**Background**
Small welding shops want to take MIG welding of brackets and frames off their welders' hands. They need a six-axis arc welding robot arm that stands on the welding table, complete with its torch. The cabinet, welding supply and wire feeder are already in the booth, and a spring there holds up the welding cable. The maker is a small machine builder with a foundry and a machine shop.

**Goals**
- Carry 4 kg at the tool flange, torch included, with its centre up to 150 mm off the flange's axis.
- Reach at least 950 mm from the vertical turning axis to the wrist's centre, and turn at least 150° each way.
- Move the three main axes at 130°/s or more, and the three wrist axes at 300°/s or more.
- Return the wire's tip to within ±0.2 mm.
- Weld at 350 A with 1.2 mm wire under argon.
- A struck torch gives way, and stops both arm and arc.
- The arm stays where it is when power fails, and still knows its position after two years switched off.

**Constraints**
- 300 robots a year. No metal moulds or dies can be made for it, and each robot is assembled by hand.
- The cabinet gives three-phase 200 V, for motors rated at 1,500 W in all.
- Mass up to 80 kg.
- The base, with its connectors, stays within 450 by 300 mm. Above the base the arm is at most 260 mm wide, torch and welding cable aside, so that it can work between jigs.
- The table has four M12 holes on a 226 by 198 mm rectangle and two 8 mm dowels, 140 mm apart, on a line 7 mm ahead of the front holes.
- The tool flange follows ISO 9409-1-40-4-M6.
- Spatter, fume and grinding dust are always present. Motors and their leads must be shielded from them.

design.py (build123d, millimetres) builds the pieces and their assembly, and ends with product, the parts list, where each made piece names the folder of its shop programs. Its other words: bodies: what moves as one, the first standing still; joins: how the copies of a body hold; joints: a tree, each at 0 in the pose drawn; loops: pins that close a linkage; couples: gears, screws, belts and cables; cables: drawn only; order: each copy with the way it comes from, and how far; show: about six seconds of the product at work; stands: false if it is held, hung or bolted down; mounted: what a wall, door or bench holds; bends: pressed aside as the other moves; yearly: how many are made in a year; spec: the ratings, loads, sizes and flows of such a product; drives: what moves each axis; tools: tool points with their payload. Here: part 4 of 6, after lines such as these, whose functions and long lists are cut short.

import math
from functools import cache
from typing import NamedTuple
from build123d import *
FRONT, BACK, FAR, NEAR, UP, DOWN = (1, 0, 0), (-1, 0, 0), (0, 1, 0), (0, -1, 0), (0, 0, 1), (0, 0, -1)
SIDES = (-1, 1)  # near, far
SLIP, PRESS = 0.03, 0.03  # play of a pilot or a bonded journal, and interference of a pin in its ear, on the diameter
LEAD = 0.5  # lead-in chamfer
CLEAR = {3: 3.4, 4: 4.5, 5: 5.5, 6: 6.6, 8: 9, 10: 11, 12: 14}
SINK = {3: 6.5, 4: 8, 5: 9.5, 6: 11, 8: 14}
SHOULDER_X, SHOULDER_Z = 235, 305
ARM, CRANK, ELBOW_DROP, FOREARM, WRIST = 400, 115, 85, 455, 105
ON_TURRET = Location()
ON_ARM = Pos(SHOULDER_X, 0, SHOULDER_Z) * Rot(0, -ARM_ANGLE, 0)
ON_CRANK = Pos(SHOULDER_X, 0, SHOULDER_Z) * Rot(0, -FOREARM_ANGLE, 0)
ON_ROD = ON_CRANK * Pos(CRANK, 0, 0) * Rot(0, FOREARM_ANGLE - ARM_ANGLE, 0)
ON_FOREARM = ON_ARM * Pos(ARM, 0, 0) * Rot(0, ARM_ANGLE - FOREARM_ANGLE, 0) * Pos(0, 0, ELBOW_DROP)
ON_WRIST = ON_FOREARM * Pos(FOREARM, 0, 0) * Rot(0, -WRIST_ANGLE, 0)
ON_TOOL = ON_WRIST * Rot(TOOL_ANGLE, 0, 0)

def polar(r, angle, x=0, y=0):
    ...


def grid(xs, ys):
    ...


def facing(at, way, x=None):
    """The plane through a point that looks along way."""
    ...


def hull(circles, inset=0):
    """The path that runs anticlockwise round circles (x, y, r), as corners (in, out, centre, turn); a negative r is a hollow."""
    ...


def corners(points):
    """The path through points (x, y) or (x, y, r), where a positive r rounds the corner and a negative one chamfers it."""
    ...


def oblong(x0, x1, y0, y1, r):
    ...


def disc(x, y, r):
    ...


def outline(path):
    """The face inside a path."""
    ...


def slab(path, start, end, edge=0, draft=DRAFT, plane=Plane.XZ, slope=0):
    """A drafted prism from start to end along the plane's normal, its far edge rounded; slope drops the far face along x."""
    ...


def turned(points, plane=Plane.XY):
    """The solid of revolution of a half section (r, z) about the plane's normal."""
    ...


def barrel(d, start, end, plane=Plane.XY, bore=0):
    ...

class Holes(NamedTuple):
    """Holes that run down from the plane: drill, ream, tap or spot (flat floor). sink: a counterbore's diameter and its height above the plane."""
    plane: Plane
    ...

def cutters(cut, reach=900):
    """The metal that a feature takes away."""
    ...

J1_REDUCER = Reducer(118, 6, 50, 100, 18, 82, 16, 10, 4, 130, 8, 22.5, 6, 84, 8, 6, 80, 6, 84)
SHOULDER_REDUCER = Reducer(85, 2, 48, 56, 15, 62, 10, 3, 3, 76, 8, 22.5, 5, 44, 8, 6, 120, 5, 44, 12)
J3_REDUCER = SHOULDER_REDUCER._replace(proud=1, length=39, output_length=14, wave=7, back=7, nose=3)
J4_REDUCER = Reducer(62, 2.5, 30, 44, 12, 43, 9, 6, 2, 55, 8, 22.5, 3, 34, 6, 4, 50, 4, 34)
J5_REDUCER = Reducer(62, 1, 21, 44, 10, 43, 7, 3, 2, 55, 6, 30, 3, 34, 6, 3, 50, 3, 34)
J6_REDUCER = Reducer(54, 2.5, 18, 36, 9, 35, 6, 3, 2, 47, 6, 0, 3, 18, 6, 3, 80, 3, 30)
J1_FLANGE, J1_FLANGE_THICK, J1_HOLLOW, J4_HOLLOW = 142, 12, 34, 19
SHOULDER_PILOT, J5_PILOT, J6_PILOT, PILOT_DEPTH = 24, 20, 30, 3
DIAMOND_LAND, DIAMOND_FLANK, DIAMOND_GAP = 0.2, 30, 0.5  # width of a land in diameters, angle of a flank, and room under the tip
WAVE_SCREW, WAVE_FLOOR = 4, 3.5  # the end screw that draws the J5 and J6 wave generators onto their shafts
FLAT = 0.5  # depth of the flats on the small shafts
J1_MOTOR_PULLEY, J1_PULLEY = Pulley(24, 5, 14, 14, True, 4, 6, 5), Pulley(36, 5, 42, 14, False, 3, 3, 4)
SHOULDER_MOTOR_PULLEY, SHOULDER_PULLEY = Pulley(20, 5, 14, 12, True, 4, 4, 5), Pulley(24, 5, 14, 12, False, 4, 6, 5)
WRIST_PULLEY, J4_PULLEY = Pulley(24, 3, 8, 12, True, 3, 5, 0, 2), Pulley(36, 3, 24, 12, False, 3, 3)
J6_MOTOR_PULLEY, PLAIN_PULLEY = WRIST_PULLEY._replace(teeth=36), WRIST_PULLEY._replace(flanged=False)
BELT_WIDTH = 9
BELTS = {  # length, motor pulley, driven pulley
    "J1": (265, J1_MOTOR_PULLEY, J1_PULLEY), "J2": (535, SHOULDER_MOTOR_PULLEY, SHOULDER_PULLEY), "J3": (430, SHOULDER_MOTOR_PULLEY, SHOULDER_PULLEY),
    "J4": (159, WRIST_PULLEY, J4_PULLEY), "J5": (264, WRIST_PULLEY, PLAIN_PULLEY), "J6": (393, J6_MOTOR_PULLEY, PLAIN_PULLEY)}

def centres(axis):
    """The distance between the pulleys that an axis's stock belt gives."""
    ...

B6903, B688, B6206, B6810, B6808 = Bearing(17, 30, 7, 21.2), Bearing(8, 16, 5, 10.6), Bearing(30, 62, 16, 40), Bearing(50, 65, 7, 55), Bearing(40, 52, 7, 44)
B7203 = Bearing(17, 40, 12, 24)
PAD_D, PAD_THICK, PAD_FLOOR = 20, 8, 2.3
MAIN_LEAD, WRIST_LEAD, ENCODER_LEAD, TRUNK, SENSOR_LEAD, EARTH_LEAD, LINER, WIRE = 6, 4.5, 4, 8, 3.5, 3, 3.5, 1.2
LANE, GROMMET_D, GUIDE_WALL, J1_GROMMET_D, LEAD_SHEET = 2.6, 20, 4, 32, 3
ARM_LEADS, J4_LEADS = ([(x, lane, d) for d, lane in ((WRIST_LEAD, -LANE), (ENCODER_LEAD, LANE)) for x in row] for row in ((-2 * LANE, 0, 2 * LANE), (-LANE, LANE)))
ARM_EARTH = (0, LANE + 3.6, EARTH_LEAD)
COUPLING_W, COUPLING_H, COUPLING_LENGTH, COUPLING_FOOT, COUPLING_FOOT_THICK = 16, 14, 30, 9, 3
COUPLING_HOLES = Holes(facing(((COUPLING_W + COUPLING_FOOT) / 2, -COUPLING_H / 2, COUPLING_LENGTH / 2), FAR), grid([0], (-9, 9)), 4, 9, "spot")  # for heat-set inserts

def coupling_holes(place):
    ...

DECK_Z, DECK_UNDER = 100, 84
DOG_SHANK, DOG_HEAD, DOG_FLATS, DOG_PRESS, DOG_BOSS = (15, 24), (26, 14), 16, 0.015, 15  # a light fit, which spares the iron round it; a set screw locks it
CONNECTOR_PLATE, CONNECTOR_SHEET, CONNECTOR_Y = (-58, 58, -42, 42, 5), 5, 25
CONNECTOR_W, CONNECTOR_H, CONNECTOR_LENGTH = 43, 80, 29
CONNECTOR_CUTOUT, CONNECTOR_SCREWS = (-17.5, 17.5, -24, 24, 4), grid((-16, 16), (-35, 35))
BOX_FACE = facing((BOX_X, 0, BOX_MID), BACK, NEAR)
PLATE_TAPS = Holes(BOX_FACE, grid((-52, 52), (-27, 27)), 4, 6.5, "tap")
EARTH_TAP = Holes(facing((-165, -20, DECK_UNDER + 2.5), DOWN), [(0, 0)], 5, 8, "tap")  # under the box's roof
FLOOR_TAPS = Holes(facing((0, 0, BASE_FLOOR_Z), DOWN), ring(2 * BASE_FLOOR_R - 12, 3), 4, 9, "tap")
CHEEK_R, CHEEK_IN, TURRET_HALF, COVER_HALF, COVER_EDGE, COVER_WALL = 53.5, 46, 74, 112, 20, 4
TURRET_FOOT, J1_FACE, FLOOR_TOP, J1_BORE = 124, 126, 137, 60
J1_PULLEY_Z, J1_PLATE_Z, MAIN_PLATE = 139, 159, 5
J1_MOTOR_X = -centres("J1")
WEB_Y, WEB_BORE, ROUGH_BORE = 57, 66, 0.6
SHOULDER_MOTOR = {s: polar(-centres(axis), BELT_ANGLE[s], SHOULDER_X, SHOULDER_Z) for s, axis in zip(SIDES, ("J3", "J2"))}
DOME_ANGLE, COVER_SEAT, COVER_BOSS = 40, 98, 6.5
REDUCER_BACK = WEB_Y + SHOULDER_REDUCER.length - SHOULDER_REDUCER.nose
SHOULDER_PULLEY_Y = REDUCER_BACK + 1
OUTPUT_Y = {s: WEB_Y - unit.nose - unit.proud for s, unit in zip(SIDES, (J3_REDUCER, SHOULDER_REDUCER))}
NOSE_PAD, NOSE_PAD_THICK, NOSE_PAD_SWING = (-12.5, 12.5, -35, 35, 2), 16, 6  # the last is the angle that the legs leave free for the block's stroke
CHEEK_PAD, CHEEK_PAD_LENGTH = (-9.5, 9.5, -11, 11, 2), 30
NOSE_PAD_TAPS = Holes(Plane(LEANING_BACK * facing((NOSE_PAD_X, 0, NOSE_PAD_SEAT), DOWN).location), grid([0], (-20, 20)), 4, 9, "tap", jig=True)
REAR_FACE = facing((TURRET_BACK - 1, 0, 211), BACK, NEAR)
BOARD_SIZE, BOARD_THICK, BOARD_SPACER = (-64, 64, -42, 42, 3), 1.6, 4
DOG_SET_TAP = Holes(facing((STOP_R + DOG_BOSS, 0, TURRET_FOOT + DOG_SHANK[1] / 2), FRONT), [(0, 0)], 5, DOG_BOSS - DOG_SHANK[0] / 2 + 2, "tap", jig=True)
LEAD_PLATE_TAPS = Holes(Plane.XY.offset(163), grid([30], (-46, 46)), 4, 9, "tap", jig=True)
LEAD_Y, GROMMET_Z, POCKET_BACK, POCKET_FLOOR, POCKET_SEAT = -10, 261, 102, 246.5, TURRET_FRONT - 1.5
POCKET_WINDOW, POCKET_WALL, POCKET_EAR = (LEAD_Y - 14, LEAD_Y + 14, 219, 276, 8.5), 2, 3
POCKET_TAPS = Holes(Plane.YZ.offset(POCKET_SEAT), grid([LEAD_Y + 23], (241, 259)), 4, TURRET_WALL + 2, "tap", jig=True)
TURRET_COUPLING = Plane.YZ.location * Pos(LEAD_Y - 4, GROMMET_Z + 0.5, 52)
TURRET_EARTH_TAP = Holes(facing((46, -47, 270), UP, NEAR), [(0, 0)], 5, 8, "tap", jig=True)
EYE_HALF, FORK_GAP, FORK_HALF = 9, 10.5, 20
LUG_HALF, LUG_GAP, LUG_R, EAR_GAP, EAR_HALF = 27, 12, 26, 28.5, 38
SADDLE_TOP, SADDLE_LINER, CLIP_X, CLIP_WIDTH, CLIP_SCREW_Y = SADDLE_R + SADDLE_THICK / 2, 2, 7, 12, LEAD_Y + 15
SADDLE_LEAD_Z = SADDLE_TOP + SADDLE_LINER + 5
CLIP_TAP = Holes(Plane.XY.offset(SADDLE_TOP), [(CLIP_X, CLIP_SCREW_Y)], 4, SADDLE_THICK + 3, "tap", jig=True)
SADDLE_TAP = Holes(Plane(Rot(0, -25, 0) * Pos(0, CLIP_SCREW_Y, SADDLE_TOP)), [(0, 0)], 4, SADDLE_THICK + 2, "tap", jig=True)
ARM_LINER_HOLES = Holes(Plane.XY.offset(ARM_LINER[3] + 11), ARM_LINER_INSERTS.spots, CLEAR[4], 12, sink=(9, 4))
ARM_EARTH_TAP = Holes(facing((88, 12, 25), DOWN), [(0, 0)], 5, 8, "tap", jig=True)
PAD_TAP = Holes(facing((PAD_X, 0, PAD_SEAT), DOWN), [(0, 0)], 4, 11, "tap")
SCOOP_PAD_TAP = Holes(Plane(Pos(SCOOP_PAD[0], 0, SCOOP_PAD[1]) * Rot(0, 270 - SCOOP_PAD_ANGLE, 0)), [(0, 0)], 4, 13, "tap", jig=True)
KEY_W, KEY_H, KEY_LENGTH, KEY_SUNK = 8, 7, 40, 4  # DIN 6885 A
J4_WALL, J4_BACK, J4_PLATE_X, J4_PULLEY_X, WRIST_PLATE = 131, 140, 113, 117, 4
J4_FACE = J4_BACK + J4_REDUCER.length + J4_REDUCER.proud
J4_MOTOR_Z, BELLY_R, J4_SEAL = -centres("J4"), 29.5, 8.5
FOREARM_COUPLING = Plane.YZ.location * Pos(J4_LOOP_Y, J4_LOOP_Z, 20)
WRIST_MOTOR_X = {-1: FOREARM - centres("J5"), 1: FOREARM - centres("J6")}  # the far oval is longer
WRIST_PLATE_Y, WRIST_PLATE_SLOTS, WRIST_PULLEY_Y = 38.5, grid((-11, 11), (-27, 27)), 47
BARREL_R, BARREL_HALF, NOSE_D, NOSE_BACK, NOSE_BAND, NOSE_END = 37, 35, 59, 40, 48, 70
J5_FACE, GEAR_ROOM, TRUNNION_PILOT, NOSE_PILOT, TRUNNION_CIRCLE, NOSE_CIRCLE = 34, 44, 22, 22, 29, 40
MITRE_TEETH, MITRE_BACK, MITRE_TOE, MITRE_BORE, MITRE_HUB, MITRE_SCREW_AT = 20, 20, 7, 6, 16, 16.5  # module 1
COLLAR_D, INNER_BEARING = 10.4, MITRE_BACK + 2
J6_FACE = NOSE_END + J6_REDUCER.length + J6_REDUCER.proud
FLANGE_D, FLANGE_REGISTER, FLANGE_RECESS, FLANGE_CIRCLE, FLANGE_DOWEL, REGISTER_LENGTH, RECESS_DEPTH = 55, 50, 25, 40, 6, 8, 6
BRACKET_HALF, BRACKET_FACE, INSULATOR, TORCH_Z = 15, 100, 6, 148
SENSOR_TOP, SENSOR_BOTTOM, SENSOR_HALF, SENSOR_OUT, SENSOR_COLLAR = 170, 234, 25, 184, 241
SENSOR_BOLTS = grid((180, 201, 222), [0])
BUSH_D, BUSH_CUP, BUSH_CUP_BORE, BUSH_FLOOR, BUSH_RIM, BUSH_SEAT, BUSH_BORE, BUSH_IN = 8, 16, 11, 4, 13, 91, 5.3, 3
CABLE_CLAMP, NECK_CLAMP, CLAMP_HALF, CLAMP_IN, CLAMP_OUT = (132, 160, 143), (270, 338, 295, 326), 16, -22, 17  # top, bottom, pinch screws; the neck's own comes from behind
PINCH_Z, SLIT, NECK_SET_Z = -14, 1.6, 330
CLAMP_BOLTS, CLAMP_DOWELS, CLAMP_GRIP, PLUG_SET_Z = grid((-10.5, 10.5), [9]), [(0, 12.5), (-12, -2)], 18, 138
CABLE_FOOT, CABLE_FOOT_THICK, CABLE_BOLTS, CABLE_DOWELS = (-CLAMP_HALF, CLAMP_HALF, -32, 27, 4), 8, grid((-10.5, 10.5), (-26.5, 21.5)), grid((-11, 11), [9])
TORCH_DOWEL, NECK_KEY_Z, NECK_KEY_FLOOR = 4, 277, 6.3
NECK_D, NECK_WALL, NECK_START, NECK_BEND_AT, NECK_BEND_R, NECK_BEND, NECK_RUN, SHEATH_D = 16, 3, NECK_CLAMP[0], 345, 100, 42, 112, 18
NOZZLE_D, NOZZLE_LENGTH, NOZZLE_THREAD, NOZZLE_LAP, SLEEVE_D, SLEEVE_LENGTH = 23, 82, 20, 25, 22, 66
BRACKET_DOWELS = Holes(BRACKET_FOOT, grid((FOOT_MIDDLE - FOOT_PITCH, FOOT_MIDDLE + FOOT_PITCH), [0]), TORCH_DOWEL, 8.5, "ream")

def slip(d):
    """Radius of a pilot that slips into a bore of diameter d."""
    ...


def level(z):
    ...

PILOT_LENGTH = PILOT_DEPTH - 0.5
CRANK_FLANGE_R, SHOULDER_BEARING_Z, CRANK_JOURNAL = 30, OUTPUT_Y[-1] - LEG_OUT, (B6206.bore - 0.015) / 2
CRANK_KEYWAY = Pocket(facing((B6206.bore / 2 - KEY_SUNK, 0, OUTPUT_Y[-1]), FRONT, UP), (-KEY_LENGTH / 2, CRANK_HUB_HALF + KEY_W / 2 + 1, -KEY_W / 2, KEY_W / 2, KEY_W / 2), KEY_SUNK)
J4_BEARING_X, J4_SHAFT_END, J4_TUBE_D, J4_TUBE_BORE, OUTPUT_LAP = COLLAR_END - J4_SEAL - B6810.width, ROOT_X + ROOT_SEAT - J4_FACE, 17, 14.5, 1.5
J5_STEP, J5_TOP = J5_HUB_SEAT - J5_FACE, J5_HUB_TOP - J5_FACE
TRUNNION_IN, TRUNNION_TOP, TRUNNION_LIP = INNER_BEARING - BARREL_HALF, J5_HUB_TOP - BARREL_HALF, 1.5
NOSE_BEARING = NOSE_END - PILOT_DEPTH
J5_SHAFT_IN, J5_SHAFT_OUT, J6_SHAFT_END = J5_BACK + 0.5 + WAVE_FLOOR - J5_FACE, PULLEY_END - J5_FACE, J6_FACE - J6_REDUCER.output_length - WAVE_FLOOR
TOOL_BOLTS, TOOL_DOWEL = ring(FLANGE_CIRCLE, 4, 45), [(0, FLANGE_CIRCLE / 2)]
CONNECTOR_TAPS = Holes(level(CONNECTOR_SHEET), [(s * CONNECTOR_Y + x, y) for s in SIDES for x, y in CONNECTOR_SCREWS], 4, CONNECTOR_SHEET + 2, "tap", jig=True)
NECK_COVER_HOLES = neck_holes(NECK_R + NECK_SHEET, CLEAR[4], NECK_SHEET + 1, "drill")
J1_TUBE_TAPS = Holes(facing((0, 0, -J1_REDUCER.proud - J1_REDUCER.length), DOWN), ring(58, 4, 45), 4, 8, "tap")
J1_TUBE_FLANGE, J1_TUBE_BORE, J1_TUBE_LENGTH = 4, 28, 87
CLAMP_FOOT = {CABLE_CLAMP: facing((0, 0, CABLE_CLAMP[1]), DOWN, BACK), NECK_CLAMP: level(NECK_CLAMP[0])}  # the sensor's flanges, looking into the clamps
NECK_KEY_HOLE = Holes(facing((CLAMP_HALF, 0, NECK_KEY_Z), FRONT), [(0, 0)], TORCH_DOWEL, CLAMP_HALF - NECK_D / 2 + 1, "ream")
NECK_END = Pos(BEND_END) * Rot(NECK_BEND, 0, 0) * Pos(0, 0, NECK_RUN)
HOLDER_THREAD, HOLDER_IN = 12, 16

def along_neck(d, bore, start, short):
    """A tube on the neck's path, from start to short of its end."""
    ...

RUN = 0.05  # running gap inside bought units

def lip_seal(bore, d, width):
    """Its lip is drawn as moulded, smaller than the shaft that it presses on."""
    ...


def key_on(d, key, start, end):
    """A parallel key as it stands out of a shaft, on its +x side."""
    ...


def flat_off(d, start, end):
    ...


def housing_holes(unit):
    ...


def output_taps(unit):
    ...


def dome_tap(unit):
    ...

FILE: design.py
INPUT_D = {J1_REDUCER: J1_PULLEY.bore, SHOULDER_REDUCER: SHOULDER_PULLEY.bore, J3_REDUCER: SHOULDER_PULLEY.bore, J4_REDUCER: J4_PULLEY.bore, J5_REDUCER: 14, J6_REDUCER: 14}
DOWEL_SUNK = {6: 8, 5: 7, 4: 7, 3: 5}  # in a reducer's output, by its diameter
DIAMOND_HEAD = {d: depth - DIAMOND_GAP for d, depth in DOWEL_SUNK.items()}


def roller_race(unit, gap):
    """The crossed rollers' V, from its top down."""
    r, v = unit.output / 2 + gap, 0.9 * unit.seal
    mid = (-unit.proud - unit.seal - unit.output_length) / 2
    half = min(v, (unit.output_length - unit.proud - unit.seal) / 2 - 0.3)
    return [(r, mid + half), (r + half, mid), (r, mid - half)]


def reducer_housing(unit):
    r, top, back, out = unit.d / 2, -unit.proud, -unit.proud - unit.length, unit.output / 2
    inner, floor, step = INPUT_D[unit] / 2 + RUN, back + unit.back, -unit.output_length + (1.5 if unit.cup > unit.output else -0.5)
    front = [(r, top - unit.nose, -LEAD), (slip(WEB_BORE), top - unit.nose), (slip(WEB_BORE), top, -LEAD)] if unit.nose else [(r, top, -LEAD)]
    with BuildPart() as part:
        add(turned([(r, back, -LEAD), *front, (out + unit.seal, top), (out + unit.seal, top - unit.seal), (out + RUN, top - unit.seal), *roller_race(unit, RUN), (out + RUN, step),
                    (unit.cup / 2 + RUN, step - 0.1), (unit.cup / 2 + RUN, floor), (inner, floor), (inner, back)]))
        if unit is J1_REDUCER:
            add(barrel(J1_FLANGE, DECK_Z - J1_FACE, DECK_Z + J1_FLANGE_THICK - J1_FACE, bore=unit.d - 1))
            add(cutters(J1_TUBE_TAPS), mode=Mode.SUBTRACT)
        if unit.nose:
            add(cutters(dome_tap(unit)), mode=Mode.SUBTRACT)
        if unit is J6_REDUCER:
            add(barrel(J6_PILOT - SLIP, back - PILOT_LENGTH, back, bore=2 * inner))
            add([barrel(2.4, r - 0.6, r + 1, facing((0, 0, top - unit.length / 2), (*polar(1, a), 0), UP)) for a in range(10, 360, 20)], mode=Mode.SUBTRACT)
        add(cutters(housing_holes(unit)), mode=Mode.SUBTRACT)
    return part.part


def reducer_output(unit):
    """Output flange, inner race and flexspline cup."""
    out, cup, mouth, under = unit.output / 2, unit.cup / 2, -unit.proud - unit.length + unit.back + 0.5, -unit.output_length
    bore = {J1_REDUCER: J1_PULLEY.bore / 2 + RUN, J4_REDUCER: J4_HOLLOW / 2, J5_REDUCER: 6, J6_REDUCER: 5}.get(unit, 0)
    pilot, step = {J3_REDUCER: SHOULDER_PILOT, J5_REDUCER: J5_PILOT}.get(unit), under + (cup > out)
    with BuildPart() as part:
        add(turned([(bore, 0), (out, 0, -0.3), *roller_race(unit, 0), (out, step), (cup, step), (cup, mouth), (cup - 0.8, mouth), (cup - 0.8, under), (bore, under)]))
        if pilot:
            add(barrel(pilot, -PILOT_DEPTH, 0), mode=Mode.SUBTRACT)
        if unit is SHOULDER_REDUCER:
            add(turned([(0, 0), (slip(SHOULDER_PILOT), 0), (slip(SHOULDER_PILOT), 2 * PILOT_DEPTH, -1), (0, 2 * PILOT_DEPTH)]))
        add([barrel(unit.output_screw, 1 - unit.output_length, 0, Plane(place)) for place in output_taps(unit).places()], mode=Mode.SUBTRACT)
        add(cutters(Holes(level(0), unit.dowels(), unit.dowel, DOWEL_SUNK[unit.dowel], "spot")), mode=Mode.SUBTRACT)
    return part.part


def wave_screw_seat(unit):
    """The closed end of the J5 or J6 wave generator's hub, looking away from its shaft."""
    return facing((0, 0, J5_SHAFT_IN - WAVE_FLOOR), DOWN) if unit is J5_REDUCER else level(-unit.output_length)


def wave_generator(unit):
    back, d = -unit.proud - unit.length, INPUT_D[unit]
    low = back + unit.back + RUN
    ends = {J1_REDUCER: (back + 1, J1_PULLEY_Z + J1_PULLEY.width - J1_FACE), J4_REDUCER: (J4_PULLEY_X - J4_FACE, -unit.output_length - RUN)}.get(unit, (back + 0.5, -unit.output_length - RUN))
    if unit.nose:
        ends = back + REDUCER_BACK - SHOULDER_PULLEY_Y - SHOULDER_PULLEY.width, low + unit.wave
    with BuildPart() as part:
        add([barrel(unit.cup - 1.6 - 2 * RUN, low, low + unit.wave), barrel(d, *ends)])
        if unit is J1_REDUCER:
            add(key_on(d, J1_PULLEY.key, J1_PULLEY_Z - J1_FACE + 1, ends[1] - 1))
            add(barrel(J1_HOLLOW, *ends), mode=Mode.SUBTRACT)
        elif unit.nose:
            add(key_on(d, SHOULDER_PULLEY.key, ends[0] + 1, ends[0] + SHOULDER_PULLEY.width))
        elif unit is J4_REDUCER:
            add([barrel(J4_HOLLOW, *ends), flat_off(d, ends[0], ends[0] + J4_PULLEY.width + 1)], mode=Mode.SUBTRACT)
        else:
            seat, head, hole = wave_screw_seat(unit), 1.12 * WAVE_SCREW, CLEAR[WAVE_SCREW] / 2
            add(turned([(0, 0), (head, 0), (hole, hole - head), (hole, -WAVE_FLOOR), (B688.bore / 2, -WAVE_FLOOR), (B688.bore / 2, -unit.length), (0, -unit.length)], seat), mode=Mode.SUBTRACT)
            add(Solid.make_box(1, 5, 4, Plane((B688.bore / 2 - FLAT + SLIP, -2.5, low + 1))))
    return part.part


def reducer_seal(unit):
    return level(-unit.proud - unit.seal) * lip_seal(unit.output, unit.output + 2 * unit.seal, unit.seal)


def pulley_tap(wheel):
    return Holes(facing((wheel.r, 0, wheel.width / 2), FRONT), [(0, 0)], wheel.screw, wheel.r - wheel.bore / 2 + 1, "tap")


@cache
def pulley(wheel):
    groove = 0.31 * wheel.pitch
    with BuildPart() as part:
        with BuildSketch():
            Circle(wheel.r)
            with PolarLocations(wheel.r - 0.35 * groove, wheel.teeth, 180 / wheel.teeth):
                Circle(groove, mode=Mode.SUBTRACT)
        extrude(amount=wheel.width)
        if wheel.flanged:
            add([barrel(2 * wheel.r + wheel.pitch, z, z + 1) for z in (0, wheel.width - 1)])
        if wheel.boss:
            add(barrel(COLLAR_D, -wheel.boss, 0))
        add([barrel(wheel.bore, -wheel.boss, wheel.width), barrel(wheel.screw, -pulley_tap(wheel).depth, 1, pulley_tap(wheel).plane)], mode=Mode.SUBTRACT)
        if wheel.key:
            add(key_on(wheel.bore + 0.4, wheel.key, 0, wheel.width), mode=Mode.SUBTRACT)
    return part.part


def belt(axis):
    """From the driven pulley at the origin to the motor's on +x; teeth are drawn on the free runs."""
    _, small, large = BELTS[axis]
    wheels, back, tooth = [(0, 0, large.r), (centres(axis), 0, small.r)], 0.35 * small.pitch, 0.3 * small.pitch
    inside = hull(wheels)
    with BuildPart() as part:
        with BuildSketch(level((small.width - BELT_WIDTH) / 2)):
            add(outline(hull(wheels, -back)))
            add(outline(inside), mode=Mode.SUBTRACT)
            runs = [(Vector(a[1]), Vector(b[0])) for a, b in (inside, inside[::-1])]
            clear = math.sqrt(2 * max(small.r, large.r) * tooth) + 2 * tooth
            if spots := [a + (b - a).normalized() * (clear + k * small.pitch) for a, b in runs for k in range(int(((b - a).length - 2 * clear) // small.pitch) + 1)]:
                with Locations(*spots):
                    Circle(tooth)
        extrude(amount=BELT_WIDTH)
    return part.part


MITRE_TAP = Holes(facing((MITRE_HUB / 2, 0, MITRE_SCREW_AT), FRONT), [(0, 0)], 3, (MITRE_HUB - MITRE_BORE) / 2 + 1, "tap")


def make_mitre_gear():
    """Module 1, 20 degrees; the cone's apex is at the origin."""
    pitch_r = MITRE_TEETH / 2
    cone, pressure = pitch_r * math.sqrt(2), math.radians(20)
    flank = []
    for rise in (-1.25, -0.6, 0, 0.5, 1):
        contact = math.acos(min(1, cone * math.cos(pressure) / (cone + rise)))
        half = ((math.pi / 2 - 0.12) / 2 / cone + math.tan(pressure) - pressure - math.tan(contact) + contact) * math.sqrt(2)
        flank.append((pitch_r * math.tan(math.pi / 4 + math.atan(rise / cone)), math.degrees(half)))
    points = [polar(r, 360 * k / MITRE_TEETH + way * half) for k in range(MITRE_TEETH) for way in SIDES for r, half in flank[::-way]]
    with BuildPart() as part:
        loft([Face(Wire.make_polygon([(x * z / pitch_r, y * z / pitch_r, z) for x, y in points])) for z in (5, 12)], ruled=True)
        add(turned([(0, MITRE_TOE + 0.3), (6, MITRE_TOE + 0.3), (13.3, 0), (2 * pitch_r, 0), (0, 2 * pitch_r)]), mode=Mode.INTERSECT)
        add(barrel(MITRE_HUB, 10.5, MITRE_BACK))
        add([barrel(MITRE_BORE, 0, MITRE_BACK), barrel(MITRE_TAP.d, -MITRE_TAP.depth, 1, MITRE_TAP.plane)], mode=Mode.SUBTRACT)
    return part.part


def make_crank_key():
    with BuildPart() as part:
        with BuildSketch(CRANK_KEYWAY.plane):
            SlotOverall(KEY_LENGTH, KEY_W)
        extrude(amount=KEY_H)
    return part.part


def make_arm_pad():
    """A urethane buffer on a steel insert, counterbored for its screw."""
    return turned([(CLEAR[4] / 2, 0), (PAD_D / 2, 0), (PAD_D / 2, PAD_THICK, 1.5), (SINK[4] / 2, PAD_THICK), (SINK[4] / 2, PAD_FLOOR), (CLEAR[4] / 2, PAD_FLOOR)])


def make_cheek_pad():
    """A urethane block on a steel insert; its screw's head lies at the bottom of a deep counterbore."""
    with BuildPart() as part:
        extrude(outline(oblong(*CHEEK_PAD)), CHEEK_PAD_LENGTH)
        add([barrel(CLEAR[4], 0, PAD_FLOOR), barrel(SINK[4], PAD_FLOOR, CHEEK_PAD_LENGTH)], mode=Mode.SUBTRACT)
    return part.part


def make_nose_pad():
    """A urethane block on a steel insert, counterbored for two screws."""
    with BuildPart() as part:
        extrude(outline(oblong(*NOSE_PAD)), NOSE_PAD_THICK)
        with Locations(*NOSE_PAD_TAPS.spots):
            add([barrel(CLEAR[4], 0, PAD_FLOOR), barrel(SINK[4], PAD_FLOOR, NOSE_PAD_THICK)], mode=Mode.SUBTRACT)
    return part.part


def blanking_plug(hole, flange):
    r, rim = hole / 2 + 0.25, flange / 2
    return turned([(0, 0), (r - 2, 0), (r - 2, -5), (r, -5, -LEAD), (r, 0), (rim, 0), (rim, 3, 1.5), (r - 1, 3), (r - 2, 2), (0, 2)])


def lead_holes(top, depth, leads):
    return [barrel(d, top - depth, top, facing((x, y, 0), UP)) for x, y, d in leads]


def grommet(hole, wall, leads):
    """Split, with a lip on each side of its wall; its hole squeezes it onto the leads."""
    r = hole / 2 + 0.2
    with BuildPart() as part:
        add(turned([(0, -wall - 2), (r - 1, -wall - 2), (r + 1.3, -wall), (r, -wall), (r, 0), (r + 1.5, 0), (r + 1.5, 2.5, 1), (0, 2.5)]))
        add(lead_holes(2.5, wall + 5, leads), mode=Mode.SUBTRACT)
    return part.part


def make_root_grommet():
    """Split; it grips the four leads that pass J4, so that their twist doesn't reach the motors' plugs."""
    r = GROMMET_D / 2 + 0.2
    with BuildPart() as part:
        add(turned([(0, -9), (r, -9, -1), (r, 0), (r + 2, 0), (r + 2, 2.5, 1), (0, 2.5)]))
        add(lead_holes(2.5, 12, J4_LEADS), mode=Mode.SUBTRACT)
    return part.part


def make_saddle_clip():
    """A rubber-lined clip, drawn as it closes on the leads; its eye is at the origin."""
    round_leads = [(x + LEAD_Y - CLIP_SCREW_Y, y + SADDLE_LEAD_Z - SADDLE_TOP, d / 2) for x, y, d in (ARM_LEADS[0], ARM_LEADS[2], ARM_LEADS[5], ARM_EARTH, ARM_LEADS[3])]
    with BuildPart() as part:
        with BuildSketch(Plane.YZ):
            add([outline(hull(round_leads, -1.8)), outline(oblong(LEAD_Y - CLIP_SCREW_Y, 5, 0, SADDLE_LINER, 0))])
            add(outline(hull(round_leads)), mode=Mode.SUBTRACT)
        extrude(amount=CLIP_WIDTH / 2, both=True)
        add(barrel(CLEAR[4], 0, SADDLE_LINER), mode=Mode.SUBTRACT)
    return part.part


def make_coupling():
    """A keyed plug, latched into a socket that is screwed down by its foot."""
    w, h = COUPLING_W / 2, COUPLING_H / 2
    with BuildPart() as part:
        extrude(outline(oblong(-w, w, -h, h, 1)), COUPLING_LENGTH)
        extrude(outline(oblong(0, w + COUPLING_FOOT, -h, COUPLING_FOOT_THICK - h, 0)), COUPLING_LENGTH)
        add(Solid.make_box(2, 4, 12, Plane((-w - 1.5, -2, COUPLING_LENGTH / 2 - 6))))
        add(cutters(Holes(COUPLING_HOLES.plane.offset(COUPLING_FOOT_THICK), COUPLING_HOLES.spots, CLEAR[3], COUPLING_FOOT_THICK, "spot")), mode=Mode.SUBTRACT)
    return part.part


def make_base_connector():
    """Bulkhead housing with its insert and locking lever; the cabinet's lead is left out."""
    w, h = CONNECTOR_W / 2, CONNECTOR_H / 2
    x0, x1, y0, y1, r = CONNECTOR_CUTOUT
    with BuildPart() as part:
        extrude(outline(oblong(-w, w, -h, h, 4)), 4)
        extrude(outline(oblong(1 - w, w - 1, 10 - h, h - 10, 4)), CONNECTOR_LENGTH)
        extrude(level(CONNECTOR_LENGTH) * outline(oblong(x0, x1, y0, y1, r)), -10, mode=Mode.SUBTRACT)
        extrude(outline(oblong(x0 + 0.5, x1 - 0.5, y0 + 2, y1 - 2, r)), -8)
        add(barrel(6, -w - 1.5, w + 1.5, Plane.YZ).moved(Pos(0, 0, 14)))
        add([Solid.make_box(2, 30, 14, Plane((s * (w - 0.5) - 1, -6, 10))) for s in SIDES])
        add(cutters(Holes(level(4), CONNECTOR_SCREWS, CLEAR[4], 4, "spot")), mode=Mode.SUBTRACT)
    return part.part


EARTH_LUG_THICK, EARTH_LUG_END = 1.5, (-15, 0, 4)


def make_earth_lug():
    with BuildPart() as part:
        add(barrel(10, 0, EARTH_LUG_THICK, bore=5.3))
        add(Solid.make_box(2, 4, 4, Plane((-6.5, -2, 0))))
        add(barrel(4, 0, 9, facing(EARTH_LUG_END, FRONT)))
    return part.part


BATTERY_SPOTS, BATTERY_PINS = grid((-22, 0, 22), [0]), 54  # on the board's back, under the rear cover


def make_battery():
    """An AA lithium cell in its clip holder."""
    cell, end = 50.5 / 2, BATTERY_PINS / 2 + 2
    with BuildPart() as part:
        extrude(outline(oblong(-8, 8, -end - 0.5, end + 0.5, 1)), 7)
        add(barrel(14.5, -cell, cell, Plane.XZ).moved(Pos(0, 0, 8.5)))
        add([Solid.make_box(12, end - cell, 15, Plane((-6, y, 0))) for y in (-end, cell)])
    return part.part


GAS_SPIGOT, GAS_BORE, O_RING_BORE, O_RING_CORD = 8, 5.5, 7.5, 1.5
GAS_SOCKET = NECK_D - 2 * NECK_WALL
SENSOR_FLANGE_D, SENSOR_FLANGE_THICK, SENSOR_SHAFT_D = 36, SENSOR_TOP - CABLE_CLAMP[1], 24
SENSOR_BALL_Z, SENSOR_BALL_R, SENSOR_TILT, BELLOWS_END = 222, 16, 5, NECK_CLAMP[0] - SENSOR_FLANGE_THICK
SENSOR_BACK = facing((0, BRACKET_FACE + INSULATOR - TORCH_Z, 0), NEAR, UP)
SENSOR_TAPS = Holes(SENSOR_BACK.offset(-BUSH_IN), SENSOR_BOLTS, 5, 14, "tap", sink=(BUSH_D, BUSH_IN))
SENSOR_FLANGE_TAPS = Holes(level(0), CLAMP_BOLTS, 4, 8.5, "tap")
INSERT_D, INSERT_LENGTH = 8, 7.5
INSERT_TAP = Holes(level(0), [(0, 0)], 5, INSERT_LENGTH, "tap")

def make_shock_sensor():
    back, out = SENSOR_BACK.origin.Y, SENSOR_OUT - TORCH_Z
    with BuildPart() as part:
        extrude(level(SENSOR_TOP) * outline(corners([(-19, back, 2), (19, back, 2), (SENSOR_HALF, back + 22, 8), (SENSOR_HALF, out, -7), (-SENSOR_HALF, out, -7), (-SENSOR_HALF, back + 22, 8)])), SENSOR_BOTTOM - SENSOR_TOP)
        for s in SIDES:
            add(slab(oblong(-10, 28, SENSOR_TOP + 4, SENSOR_BOTTOM - 2, 2), SENSOR_HALF - 1, SENSOR_HALF + 3, 0.8, 0, Plane.YZ).moved(Pos(-(2 * SENSOR_HALF + 2) * (s < 0), 0, 0)))
        add([Solid.make_box(5, 24, 7, Plane((s * (SENSOR_HALF + 2.5) - 2.5, -11, z))) for s in SIDES for z in (SENSOR_TOP + 7, SENSOR_BOTTOM - 14)], mode=Mode.SUBTRACT)
        add([barrel(4, -9, 13, facing((s * (SENSOR_HALF + 0.5), 0, z), FAR)) for s in SIDES for z in (SENSOR_TOP + 10.5, SENSOR_BOTTOM - 10.5)])
        add([barrel(5.5, -1, 1.5, facing((x, out, z), FAR)) for x, z in grid((-12, 12), (SENSOR_TOP + 8, SENSOR_BOTTOM - 8))])
        add([barrel(5.5, 18, 23, facing((0, back + 7, SENSOR_BOTTOM - 7), (s, 0, 0))) for s in SIDES])
        add(barrel(45, SENSOR_BOTTOM, SENSOR_COLLAR))
        with Locations((0, 0, SENSOR_BALL_Z)):
            Sphere(SENSOR_BALL_R + RUN, mode=Mode.SUBTRACT)
        add([barrel(GAS_BORE, SENSOR_TOP, SENSOR_BALL_Z), barrel(SENSOR_SHAFT_D + 4, SENSOR_BALL_Z, SENSOR_COLLAR), *cutters(SENSOR_TAPS)], mode=Mode.SUBTRACT)
    return part.part


def make_sensor_shaft():
    """Tilts against the sensor's spring when the torch is struck, opens the switch, and falls back into its seat."""
    with BuildPart() as part:
        with Locations((0, 0, SENSOR_BALL_Z)):
            Sphere(SENSOR_BALL_R)
        add(barrel(SENSOR_SHAFT_D, SENSOR_BALL_Z, BELLOWS_END))
        add(barrel(GAS_BORE, SENSOR_TOP, BELLOWS_END), mode=Mode.SUBTRACT)
    return part.part


def sensor_flange(path, holes):
    """Keeps the welding current out of the sensor; its spigot takes the gas into plug or neck."""
    r, groove = GAS_SOCKET / 2 - 0.1, GAS_SPIGOT / 2
    with BuildPart() as part:
        extrude(outline(path), -SENSOR_FLANGE_THICK)
        chamfer(part.edges().filter_by(Plane.XY), LEAD)
        add(turned([(0, 0), (r, 0), (r, GAS_SPIGOT, -LEAD), (0, GAS_SPIGOT)]))
        add([barrel(GAS_BORE, -SENSOR_FLANGE_THICK, GAS_SPIGOT), barrel(NECK_D, groove - 1, groove + 1, bore=O_RING_BORE)], mode=Mode.SUBTRACT)
        add([solid for cut in holes for solid in cutters(cut)], mode=Mode.SUBTRACT)
    return part.part


def make_sensor_flange():
    return sensor_flange(disc(0, 0, SENSOR_FLANGE_D / 2), [SENSOR_FLANGE_TAPS._replace(kind="spot"), Holes(level(0), CLAMP_DOWELS, TORCH_DOWEL, 6, "spot")])


def make_cable_flange():
    path = oblong(-SENSOR_FLANGE_D / 2, SENSOR_FLANGE_D / 2, CABLE_FOOT[2] - 2, CABLE_FOOT[3] + 2, 6)
    return sensor_flange(path, [Holes(level(0), CABLE_BOLTS, INSERT_D, INSERT_LENGTH, "spot"), Holes(level(0), CABLE_DOWELS, TORCH_DOWEL, 6, "spot")])


def make_sensor_o_ring():
    with BuildPart() as part:
        Torus((O_RING_BORE + O_RING_CORD) / 2, O_RING_CORD / 2)
    return part.part


def make_sensor_bellows():
    folds = [(r, SENSOR_COLLAR + z, 1.2) for r, z in ((24, 0), (24, 4.5), (19.5, 7.5), (22.5, 11.5), (17, 15))]
    return turned([(SENSOR_SHAFT_D / 2, SENSOR_COLLAR), *folds, (19, BELLOWS_END), (SENSOR_SHAFT_D / 2, BELLOWS_END)])


LUG_THICK = 2
LEAD_ROWS = [(CABLE_CLAMP[2] + 9, 23, -15, 6), (166, 35, -19, 10), (200, 41, -23, 12.5), (236, 39.5, -20, 11.5), (268, 27, -16, 8.5), (NECK_CLAMP[2] - 10, 22, -14, 5)]  # z, out, y, radius
LUG_SEAT = {clamp: facing((-CLAMP_HALF, PINCH_Z, clamp[2]), BACK, way).location for clamp, way in ((CABLE_CLAMP, UP), (NECK_CLAMP, DOWN))}


def make_power_lug():
    with BuildPart() as part:
        extrude(outline(hull([(0, 0, 7), (11, 0, 5)])), LUG_THICK)
        add(barrel(8, 6.5, 15, facing((0, 0, 5.5), FRONT)))
        add(barrel(CLEAR[6], 0, LUG_THICK), mode=Mode.SUBTRACT)
    return part.part


def make_power_lead():
    """Sleeved copper braid that takes the welding current past the sensor, and gives when the torch tilts."""
    lugs = [place * make_power_lug() for place in LUG_SEAT.values()]
    with BuildPart() as part:
        loft([Face(Wire.make_circle(r, Plane((-out, y, z)))) for z, out, y, r in LEAD_ROWS])
        add(lugs, mode=Mode.SUBTRACT)
    return part.part


PLUG_NUT, BOOT_START, BOOT_BEND_AT, BOOT_BEND_R, BOOT_BEND, BOOT_TURN, WELD_CABLE = 110, 26, -8, 80, 70, -22, 23


def make_cable_plug():
    """Its shank runs through the whole clamp, whose set screw stands in its groove."""
    r, end, floor, groove = NECK_D / 2, CABLE_CLAMP[1] - 0.3, CABLE_CLAMP[1] - GAS_SPIGOT - 0.5, (PLUG_SET_Z - 2.2, PLUG_SET_Z + 2.2)
    with BuildPart() as part:
        add(turned([(GAS_BORE / 2, PLUG_NUT), (14, PLUG_NUT, -1), (14, CABLE_CLAMP[0], -1), (r, CABLE_CLAMP[0]), (r, groove[0]), (r - 1, groove[0]), (r - 1, groove[1]), (r, groove[1]),
                    (r, end, -LEAD), (GAS_SOCKET / 2, end, -LEAD), (GAS_SOCKET / 2, floor), (GAS_BORE / 2, floor)]))
        add(turned([(0, 13), (3.5, 13), (3.5, 16, 1.5), (0, 16)], facing((0, 0, PLUG_NUT + 12), (*polar(1, 250), 0), UP)))
    return part.part


def on_boot(angle):
    """A place on the welding cable's bend above the torch; its -z runs along the cable."""
    return Pos(0, 0, BOOT_BEND_AT) * Rot(0, 0, BOOT_TURN) * Pos(BOOT_BEND_R, 0, 0) * Rot(0, -angle, 0) * Pos(-BOOT_BEND_R, 0, 0)


def make_cable_boot():
    with BuildPart() as part:
        add(turned([(0, PLUG_NUT), (17, PLUG_NUT, 1.5), (17, PLUG_NUT - 5), (15.5, PLUG_NUT - 7), (17, PLUG_NUT - 9), (17, PLUG_NUT - 13), (16, PLUG_NUT - 15), (19, BOOT_START), (21.5, BOOT_START, 2), (21, BOOT_BEND_AT), (0, BOOT_BEND_AT)]))
        loft([on_boot(BOOT_BEND * k / 4) * Face(Wire.make_circle(21 - 0.3 * k * k)) for k in range(5)])
    return part.part


# The wear parts of a 350 A torch: z = 0 at the end of the neck
HOLDER_COLLAR, HOLDER_END, TIP_THREAD, TIP_IN, TIP_LENGTH, WIRE_WAY = 6, 30, 6, 8, 28, 5
NOZZLE_BACK, NOZZLE_END, NOZZLE_PILOT, SLEEVE_END, SHEATH_LAP, ORIFICE_RIM = -NOZZLE_LAP, NOZZLE_LENGTH - NOZZLE_LAP, 20.5, 14, 20, 2.5
GAS_HOLE_Z, GAS_CHAMBER, CHAMBER_HALF = 18.5, 13, 3
TIP_TAP = Holes(level(HOLDER_END), [(0, 0)], TIP_THREAD, 10, "tap")
SLEEVE_TAP, NOZZLE_TAP = (Holes(facing((0, 0, HOLDER_COLLAR), DOWN), [(0, 0)], d, SLEEVE_END - HOLDER_COLLAR + over, "tap") for d, over in ((HOLDER_THREAD, 0), (NOZZLE_THREAD, 0.5)))


def gas_holes():
    return [barrel(2, 0, 8, facing((0, 0, GAS_HOLE_Z), (*polar(1, a), 0), UP)) for a in range(0, 360, 90)]


def make_neck_sheath():
    return along_neck(SHEATH_D, NECK_D + 0.1, NECK_CLAMP[1], SLEEVE_LENGTH - SHEATH_LAP)


def make_tip_holder():
    r = HOLDER_THREAD / 2
    with BuildPart() as part:
        add(turned([(WIRE_WAY / 2, -HOLDER_IN), (r, -HOLDER_IN, -1), (r, 0), (7, 0), (7, HOLDER_COLLAR), (r, HOLDER_COLLAR), (r, SLEEVE_END - 0.2, -LEAD), (5, SLEEVE_END - 0.2), (5, HOLDER_END, -LEAD), (WIRE_WAY / 2, HOLDER_END)]))
        add([Solid.make_box(2, 14, HOLDER_COLLAR, Plane((s * (r + 1.1) - 1, -7, 0))) for s in SIDES], mode=Mode.SUBTRACT)
        add([barrel(TIP_THREAD, -TIP_TAP.depth, 0, TIP_TAP.plane), *gas_holes()], mode=Mode.SUBTRACT)
    return part.part


def make_neck_sleeve():
    """Screws onto the holder, and carries the nozzle on a plain pilot and four turns of a brass thread."""
    back, lap, bore = -SLEEVE_LENGTH, SHEATH_LAP - SLEEVE_LENGTH, NECK_D / 2 + 0.05
    return turned([(SHEATH_D / 2, back, -LEAD), (SLEEVE_D / 2, back, -1), (SLEEVE_D / 2, NOZZLE_BACK), (NOZZLE_PILOT / 2, NOZZLE_BACK), (NOZZLE_PILOT / 2, HOLDER_COLLAR - 2), (NOZZLE_THREAD / 2, HOLDER_COLLAR - 1),
                   (NOZZLE_THREAD / 2, SLEEVE_END, -0.7), (HOLDER_THREAD / 2, SLEEVE_END), (HOLDER_THREAD / 2, HOLDER_COLLAR), (bore, HOLDER_COLLAR), (bore, lap), (SHEATH_D / 2, lap)])


def make_gas_orifice():
    """Spreads the gas, and keeps spatter from bridging holder and nozzle. Its ring chamber joins the holder's holes to its own, however it is turned."""
    rim, chamber = SLEEVE_END + ORIFICE_RIM, GAS_HOLE_Z + CHAMBER_HALF
    with BuildPart() as part:
        add(turned([(5.1, SLEEVE_END), (8.8, SLEEVE_END), (8.8, rim), (7.7, rim), (7.7, chamber + 1), (6.5, chamber + 3), (6.5, HOLDER_END, -LEAD), (5.1, HOLDER_END)]))
        add(barrel(GAS_CHAMBER, GAS_HOLE_Z - CHAMBER_HALF, chamber), mode=Mode.SUBTRACT)
        add(gas_holes(), mode=Mode.SUBTRACT)
    return part.part


def make_gas_nozzle():
    r, pilot, step = NOZZLE_D / 2, NOZZLE_PILOT / 2 + 0.05, SLEEVE_END + ORIFICE_RIM + 0.1
    return turned([(pilot, NOZZLE_BACK, -0.3), (r + 0.4, NOZZLE_BACK, -LEAD), (r + 0.4, NOZZLE_BACK + 13), (r, NOZZLE_BACK + 14), (r, SLEEVE_END), (8.2, NOZZLE_END, -0.3), (6.5, NOZZLE_END), (8.4, HOLDER_END),
                   (9.3, GAS_HOLE_Z + 5), (9.3, step + 1), (8.4, step + 0.6), (8.4, step), (9, step), (9, SLEEVE_END + 0.5), (NOZZLE_THREAD / 2, SLEEVE_END + 0.5), (NOZZLE_THREAD / 2, HOLDER_COLLAR), (pilot, HOLDER_COLLAR)])


def make_contact_tip():
    bore, end = WIRE / 2 + 0.1, TIP_LENGTH - TIP_IN
    return turned([(bore, -TIP_IN, -LEAD), (TIP_THREAD / 2, -TIP_IN, -LEAD), (TIP_THREAD / 2, 0), (4, 0), (4, end - 6), (2.5, end), (bore, end)])


# ---------------------------------------------------------------- where the copies sit, and on which body
def seat(frame, at, way, x=None):
    return frame * facing(at, way, x).location


def lifted(place, z):
    return place * Pos(0, 0, z)


FLIP = Rot(180, 0, 0)
FRAMES = {"base": Location(), "turret": ON_TURRET, "lower arm": ON_ARM, "crank": ON_CRANK, "rod": ON_ROD, "rear forearm": ON_FOREARM, "front forearm": ON_FOREARM, "wrist": ON_WRIST, "tool": ON_TOOL}
ALONG_FOREARM, ALONG_WRIST, ALONG_TOOL = (frame * Plane.YZ.location for frame in (ON_FOREARM, ON_WRIST, ON_TOOL))
ON_TORCH = ALONG_TOOL * Pos(0, TORCH_Z, 0)
AT_TIP, STICK_OUT = lifted(ON_TORCH * NECK_END, HOLDER_END), 15
ON_BOARD = seat(ON_TURRET, (REAR_FACE.origin.X - BOARD_SPACER - BOARD_THICK, 0, REAR_FACE.origin.Z), FRONT)
SHOULDER_AXIS = {"J2": 1, "J3": -1}
DOME_WAY = (math.cos(math.radians(DOME_ANGLE)), 0, math.sin(math.radians(DOME_ANGLE)))
HOUSING = {  # each reducer's housing
    "J1": Pos(0, 0, J1_FACE), **{axis: seat(ON_TURRET, (SHOULDER_X, s * OUTPUT_Y[s], SHOULDER_Z), (0, -s, 0), DOME_WAY) for axis, s in SHOULDER_AXIS.items()},
    "J4": lifted(ALONG_FOREARM, J4_FACE), "J5": seat(ON_WRIST, (0, -J5_FACE, 0), NEAR), "J6": lifted(ALONG_WRIST, J6_FACE)}
OUTPUT = {**HOUSING, "J2": seat(ON_ARM, (0, OUTPUT_Y[1], 0), NEAR), "J3": seat(ON_CRANK, (0, -OUTPUT_Y[-1], 0), FAR, DOWN), "J5": seat(ON_FOREARM, (FOREARM, -J5_FACE, 0), NEAR), "J6": lifted(ALONG_TOOL, J6_FACE)}
MOTOR = {  # each motor's flange face
    "J1": seat(ON_TURRET, (J1_MOTOR_X, 0, J1_PLATE_Z + MAIN_PLATE), DOWN, FAR),
    **{axis: seat(ON_TURRET, (SHOULDER_MOTOR[s][0], s * TURRET_HALF, SHOULDER_MOTOR[s][1]), (0, s, 0), (-s, 0, 0)) for axis, s in SHOULDER_AXIS.items()},
    "J4": ALONG_FOREARM * Pos(0, J4_MOTOR_Z, J4_PLATE_X - WRIST_PLATE),
    **{axis: seat(ON_FOREARM, (WRIST_MOTOR_X[s], s * WRIST_PLATE_Y, 0), (0, s, 0), (0, 0, -s)) for axis, s in (("J5", -1), ("J6", 1))}}
MAIN_AXES, WRIST_AXES = ("J1", "J2", "J3"), ("J4", "J5", "J6")
AXES = MAIN_AXES + WRIST_AXES
UNIT = dict(zip(AXES, (J1_REDUCER, SHOULDER_REDUCER, J3_REDUCER, J4_REDUCER, J5_REDUCER, J6_REDUCER)))
MOTOR_ON = dict(zip(AXES, ("turret", "turret", "turret", "rear forearm", "front forearm", "front forearm")))
HOUSING_ON = dict(zip(AXES, ("base", "turret", "turret", "rear forearm", "wrist", "wrist")))
OUTPUT_ON = dict(zip(AXES, ("turret", "lower arm", "crank", "front forearm", "front forearm", "tool")))
CROSS_AXIS = seat(ON_WRIST, (0, 0, 0), FAR)
J6_AXIS = ALONG_WRIST * Rot(0, 0, 180 / MITRE_TEETH)
ON_TRUNNION = lifted(CROSS_AXIS, BARREL_HALF)
INPUT = {**HOUSING, "J5": OUTPUT["J5"], "J6": lifted(J6_AXIS, J6_FACE)}
CLAMP_ON = {CABLE_CLAMP: "tool", NECK_CLAMP: "torch"}  # the torch is what tilts in the shock sensor
ON_FLANGE = {clamp: ON_TORCH * foot.location for clamp, foot in CLAMP_FOOT.items()}
MOTOR_PULLEY = {axis: lifted(MOTOR[axis], z) for axis, z in zip(AXES, (
    J1_PLATE_Z + MAIN_PLATE - J1_PULLEY_Z - J1_PULLEY.width, *[SHOULDER_PULLEY_Y - TURRET_HALF] * 2, J4_PULLEY_X - J4_PLATE_X + WRIST_PLATE, *[WRIST_PULLEY_Y - WRIST_PLATE_Y] * 2))}
DRIVEN_PULLEY = {"J1": Pos(0, 0, J1_PULLEY_Z), **{axis: lifted(HOUSING[axis], OUTPUT_Y[s] - SHOULDER_PULLEY_Y) * FLIP for axis, s in SHOULDER_AXIS.items()},
                 "J4": lifted(ALONG_FOREARM, J4_PULLEY_X), "J5": lifted(OUTPUT["J5"], WRIST_PULLEY_Y - J5_FACE), "J6": lifted(CROSS_AXIS, WRIST_PULLEY_Y)}
DRIVEN_ON = {**{axis: f"{axis} input" for axis in AXES}, "J6": "J6 cross shaft"}
PIVOTS = {  # frame, half widths of fork and eye, the fork's body, the eye's body
    "crank pivot": (ON_ROD, FORK_HALF, EYE_HALF, "crank", "rod"), "rod pivot": (ON_ROD * Pos(ARM, 0, 0), FORK_HALF, EYE_HALF, "rear forearm", "rod"),
    "elbow": (ON_ARM * Pos(ARM, 0, 0), EAR_HALF, LUG_HALF, "lower arm", "rear forearm")}


def belt_place(axis):
    driven, motor = Plane(DRIVEN_PULLEY[axis]), MOTOR_PULLEY[axis].position
    toward = motor - driven.origin
    return Plane(driven.origin, x_dir=toward - driven.z_dir * toward.dot(driven.z_dir), z_dir=driven.z_dir).location


def inward(frame, side, y):
    """On a pivot's axis, y from the middle on that side, looking in."""
    return seat(frame, (0, side * y, 0), (0, -side, 0))


def on(body, *places):
    return [(body, place) for place in places]


def in_holes(body, holes, lift=0, frame=None):
    return on(body, *[(frame or FRAMES[body]) * place for place in holes.places(lift)])


def set_screw(body, place, wheel):
    return on(body, seat(place, (wheel.screw_tip + wheel.screw_length, 0, wheel.width / 2), FRONT))


SMALL_BEARINGS = [  # place, body of the outer ring, body of the inner ring
    *[(lifted(OUTPUT["J5"], z), "front forearm", "J5 input") for z in (-PILOT_LENGTH, J5_TOP - B688.width)],
    *[(lifted(ON_TRUNNION, z), "wrist", "J6 cross shaft") for z in (TRUNNION_IN, TRUNNION_TOP - B688.width)],
    *[(lifted(ALONG_WRIST, z), "wrist", "J6 input") for z in (INNER_BEARING, NOSE_BEARING - B688.width)]]
PIVOT_SEATS = {pivot: [(inward(frame, s, eye), outer, inner) for s in SIDES] for pivot, (frame, _, eye, inner, outer) in PIVOTS.items()}
BEARINGS = {
    "Pivot bearing": (B6903, "ball bearing 6903-2RS", PIVOT_SEATS["crank pivot"] + PIVOT_SEATS["rod pivot"]),
    "Elbow bearing": (B7203, "angular contact ball bearing 7203-B-2RS", PIVOT_SEATS["elbow"]),  # back to back
    "Wrist shaft bearing": (B688, "ball bearing 688-2RS", SMALL_BEARINGS),
    "Shoulder bearing": (B6206, "ball bearing 6206-2RS", [(lifted(OUTPUT["J3"], SHOULDER_BEARING_Z), "lower arm", "crank")]),
    "Collar bearing": (B6810, "ball bearing 6810-2RS", [(lifted(ALONG_FOREARM, J4_BEARING_X), "rear forearm", "front forearm")]),
    "Prong bearing": (B6808, "ball bearing 6808-2RS", [(lifted(ON_TRUNNION, TRUNNION_TOP - B6808.width), "front forearm", "wrist")])}
REDUCERS = {"J1 reducer": "J1", "Shoulder reducer": "J2", "J3 reducer": "J3", "J4 reducer": "J4", "J5 reducer": "J5", "J6 reducer": "J6"}
MOTORS = {"Main motor": MAIN_AXES, "Wrist motor": WRIST_AXES}
MITRE_GEARS = [("J6 cross shaft", CROSS_AXIS), ("J6 input", J6_AXIS)]
PULLEYS = {"Pulley 24-5M": (J1_MOTOR_PULLEY, 40), "Pulley 20-5M": (SHOULDER_MOTOR_PULLEY, 26), "Pulley 24-3M": (WRIST_PULLEY, 11), "Flanged pulley 36-3M": (J6_MOTOR_PULLEY, 26),  # with their grams
           "Pulley 36-5M": (J1_PULLEY, 36), "Plain pulley 24-5M": (SHOULDER_PULLEY, 25), "Pulley 36-3M": (J4_PULLEY, 13), "Plain pulley 24-3M": (PLAIN_PULLEY, 10)}
PAD_SEATS = [("lower arm", PAD_TAP), ("lower arm", SCOOP_PAD_TAP)]
EARTH_SEATS = [("base", EARTH_TAP), ("turret", TURRET_EARTH_TAP), ("lower arm", ARM_EARTH_TAP)]
COUPLING_SEATS = [("turret", coupling_holes(TURRET_COUPLING)), ("rear forearm", coupling_holes(FOREARM_COUPLING))]
INSERTS = {"Coupling insert": (3, 6), "Liner insert": (4, 8)}  # thread and length
PINNED_FACES = {**{axis: [OUTPUT[axis]] for axis in AXES}, "J4": [OUTPUT["J4"], lifted(OUTPUT["J4"], J4_SHAFT_END) * Rot(0, 180, 0)]}  # the J4 shaft also clocks the front forearm
DIAMOND_PINS = [*[f"{axis} dowel" for axis in AXES], "Bracket diamond pin"]
DOWELS = {  # diameter, length, copies
    **{f"{axis} dowel": (unit.dowel, length, on(OUTPUT_ON[axis], *[face * Pos(x, y, -DIAMOND_HEAD[unit.dowel]) for face in PINNED_FACES[axis] for x, y in unit.dowels()]))
       for (axis, unit), length in zip(UNIT.items(), (16, 14, 14, 14, 10, 10))},
    "Tool dowel": (FLANGE_DOWEL, 14, on("tool", ALONG_TOOL * Pos(*TOOL_DOWEL[0], WRIST - 6))),
    "Bracket dowel": (TORCH_DOWEL, 16, in_holes("tool", BRACKET_DOWELS, -8)[:1]),
    "Bracket diamond pin": (TORCH_DOWEL, 14, on("tool", ON_TOOL * BRACKET_DOWELS.places(-DIAMOND_HEAD[TORCH_DOWEL])[1] * Rot(0, 0, 90))),  # relieved toward the round dowel
    "Clamp dowel": (TORCH_DOWEL, 12, on("torch", *[ON_FLANGE[NECK_CLAMP] * Pos(x, y, -6) for x, y in CLAMP_DOWELS])),
    "Foot dowel": (TORCH_DOWEL, 12, on("tool", *[ON_FLANGE[CABLE_CLAMP] * Pos(x, y, -6) for x, y in CABLE_DOWELS])),
    "Neck key": (TORCH_DOWEL, 10, in_holes("torch", NECK_KEY_HOLE, NECK_KEY_FLOOR + 0.2 - CLAMP_HALF, ON_TORCH))}

# Set screws and the screws of reducers, motors, pins and torch go in with medium thread locker.
SCREWS = {  # standard, diameter, length, copies
    "Earth screw": ("ISO4762", 5, 8, [copy for body, tap in EARTH_SEATS for copy in in_holes(body, tap, EARTH_LUG_THICK)]),
    "Floor screw": ("ISO7380", 4, 10, in_holes("base", FLOOR_TAPS, LEAD_SHEET)),
    "Dog set screw": ("ISO4026", DOG_SET_TAP.d, 6, in_holes("turret", DOG_SET_TAP, DOG_SHANK[0] / 2 + 6 - DOG_BOSS)),
    "Lead plate screw": ("ISO7380", 4, 10, in_holes("turret", LEAD_PLATE_TAPS, LEAD_SHEET)),
    "Pocket screw": ("ISO7380", 4, 10, in_holes("turret", POCKET_TAPS, POCKET_EAR)),
    "Saddle screw": ("ISO7380", 4, 8, in_holes("lower arm", SADDLE_TAP, SADDLE_LINER + LEAD) + in_holes("lower arm", CLIP_TAP, SADDLE_LINER)),
    "Liner screw": ("ISO7380", 4, 20, in_holes("lower arm", ARM_LINER_HOLES)),
    "Coupling screw": ("ISO4762", 3, 10, [copy for body, holes in COUPLING_SEATS for copy in in_holes(body, holes, COUPLING_FOOT_THICK)]),
    "Neck screw": ("ISO7380", 4, 8, [copy for holes in NECK_COVER_HOLES for copy in in_holes("base", holes)]),
    "Connector plate screw": ("ISO7380", 4, 10, in_holes("base", PLATE_TAPS, CONNECTOR_SHEET)),
    "Connector screw": ("ISO4762", 4, 8, in_holes("base", CONNECTOR_TAPS, 4, BOX_FACE.location)),
    "J1 tube screw": ("ISO4762", 4, 10, in_holes("base", J1_TUBE_TAPS, J1_TUBE_FLANGE, HOUSING["J1"])),
    **{f"{axis} housing screw": ("ISO4762", UNIT[axis].screw, length, in_holes(HOUSING_ON[axis], housing_holes(UNIT[axis]), 0, HOUSING[axis])) for axis, length in zip(AXES, (25, 40, 40, 35, 25, 20))},
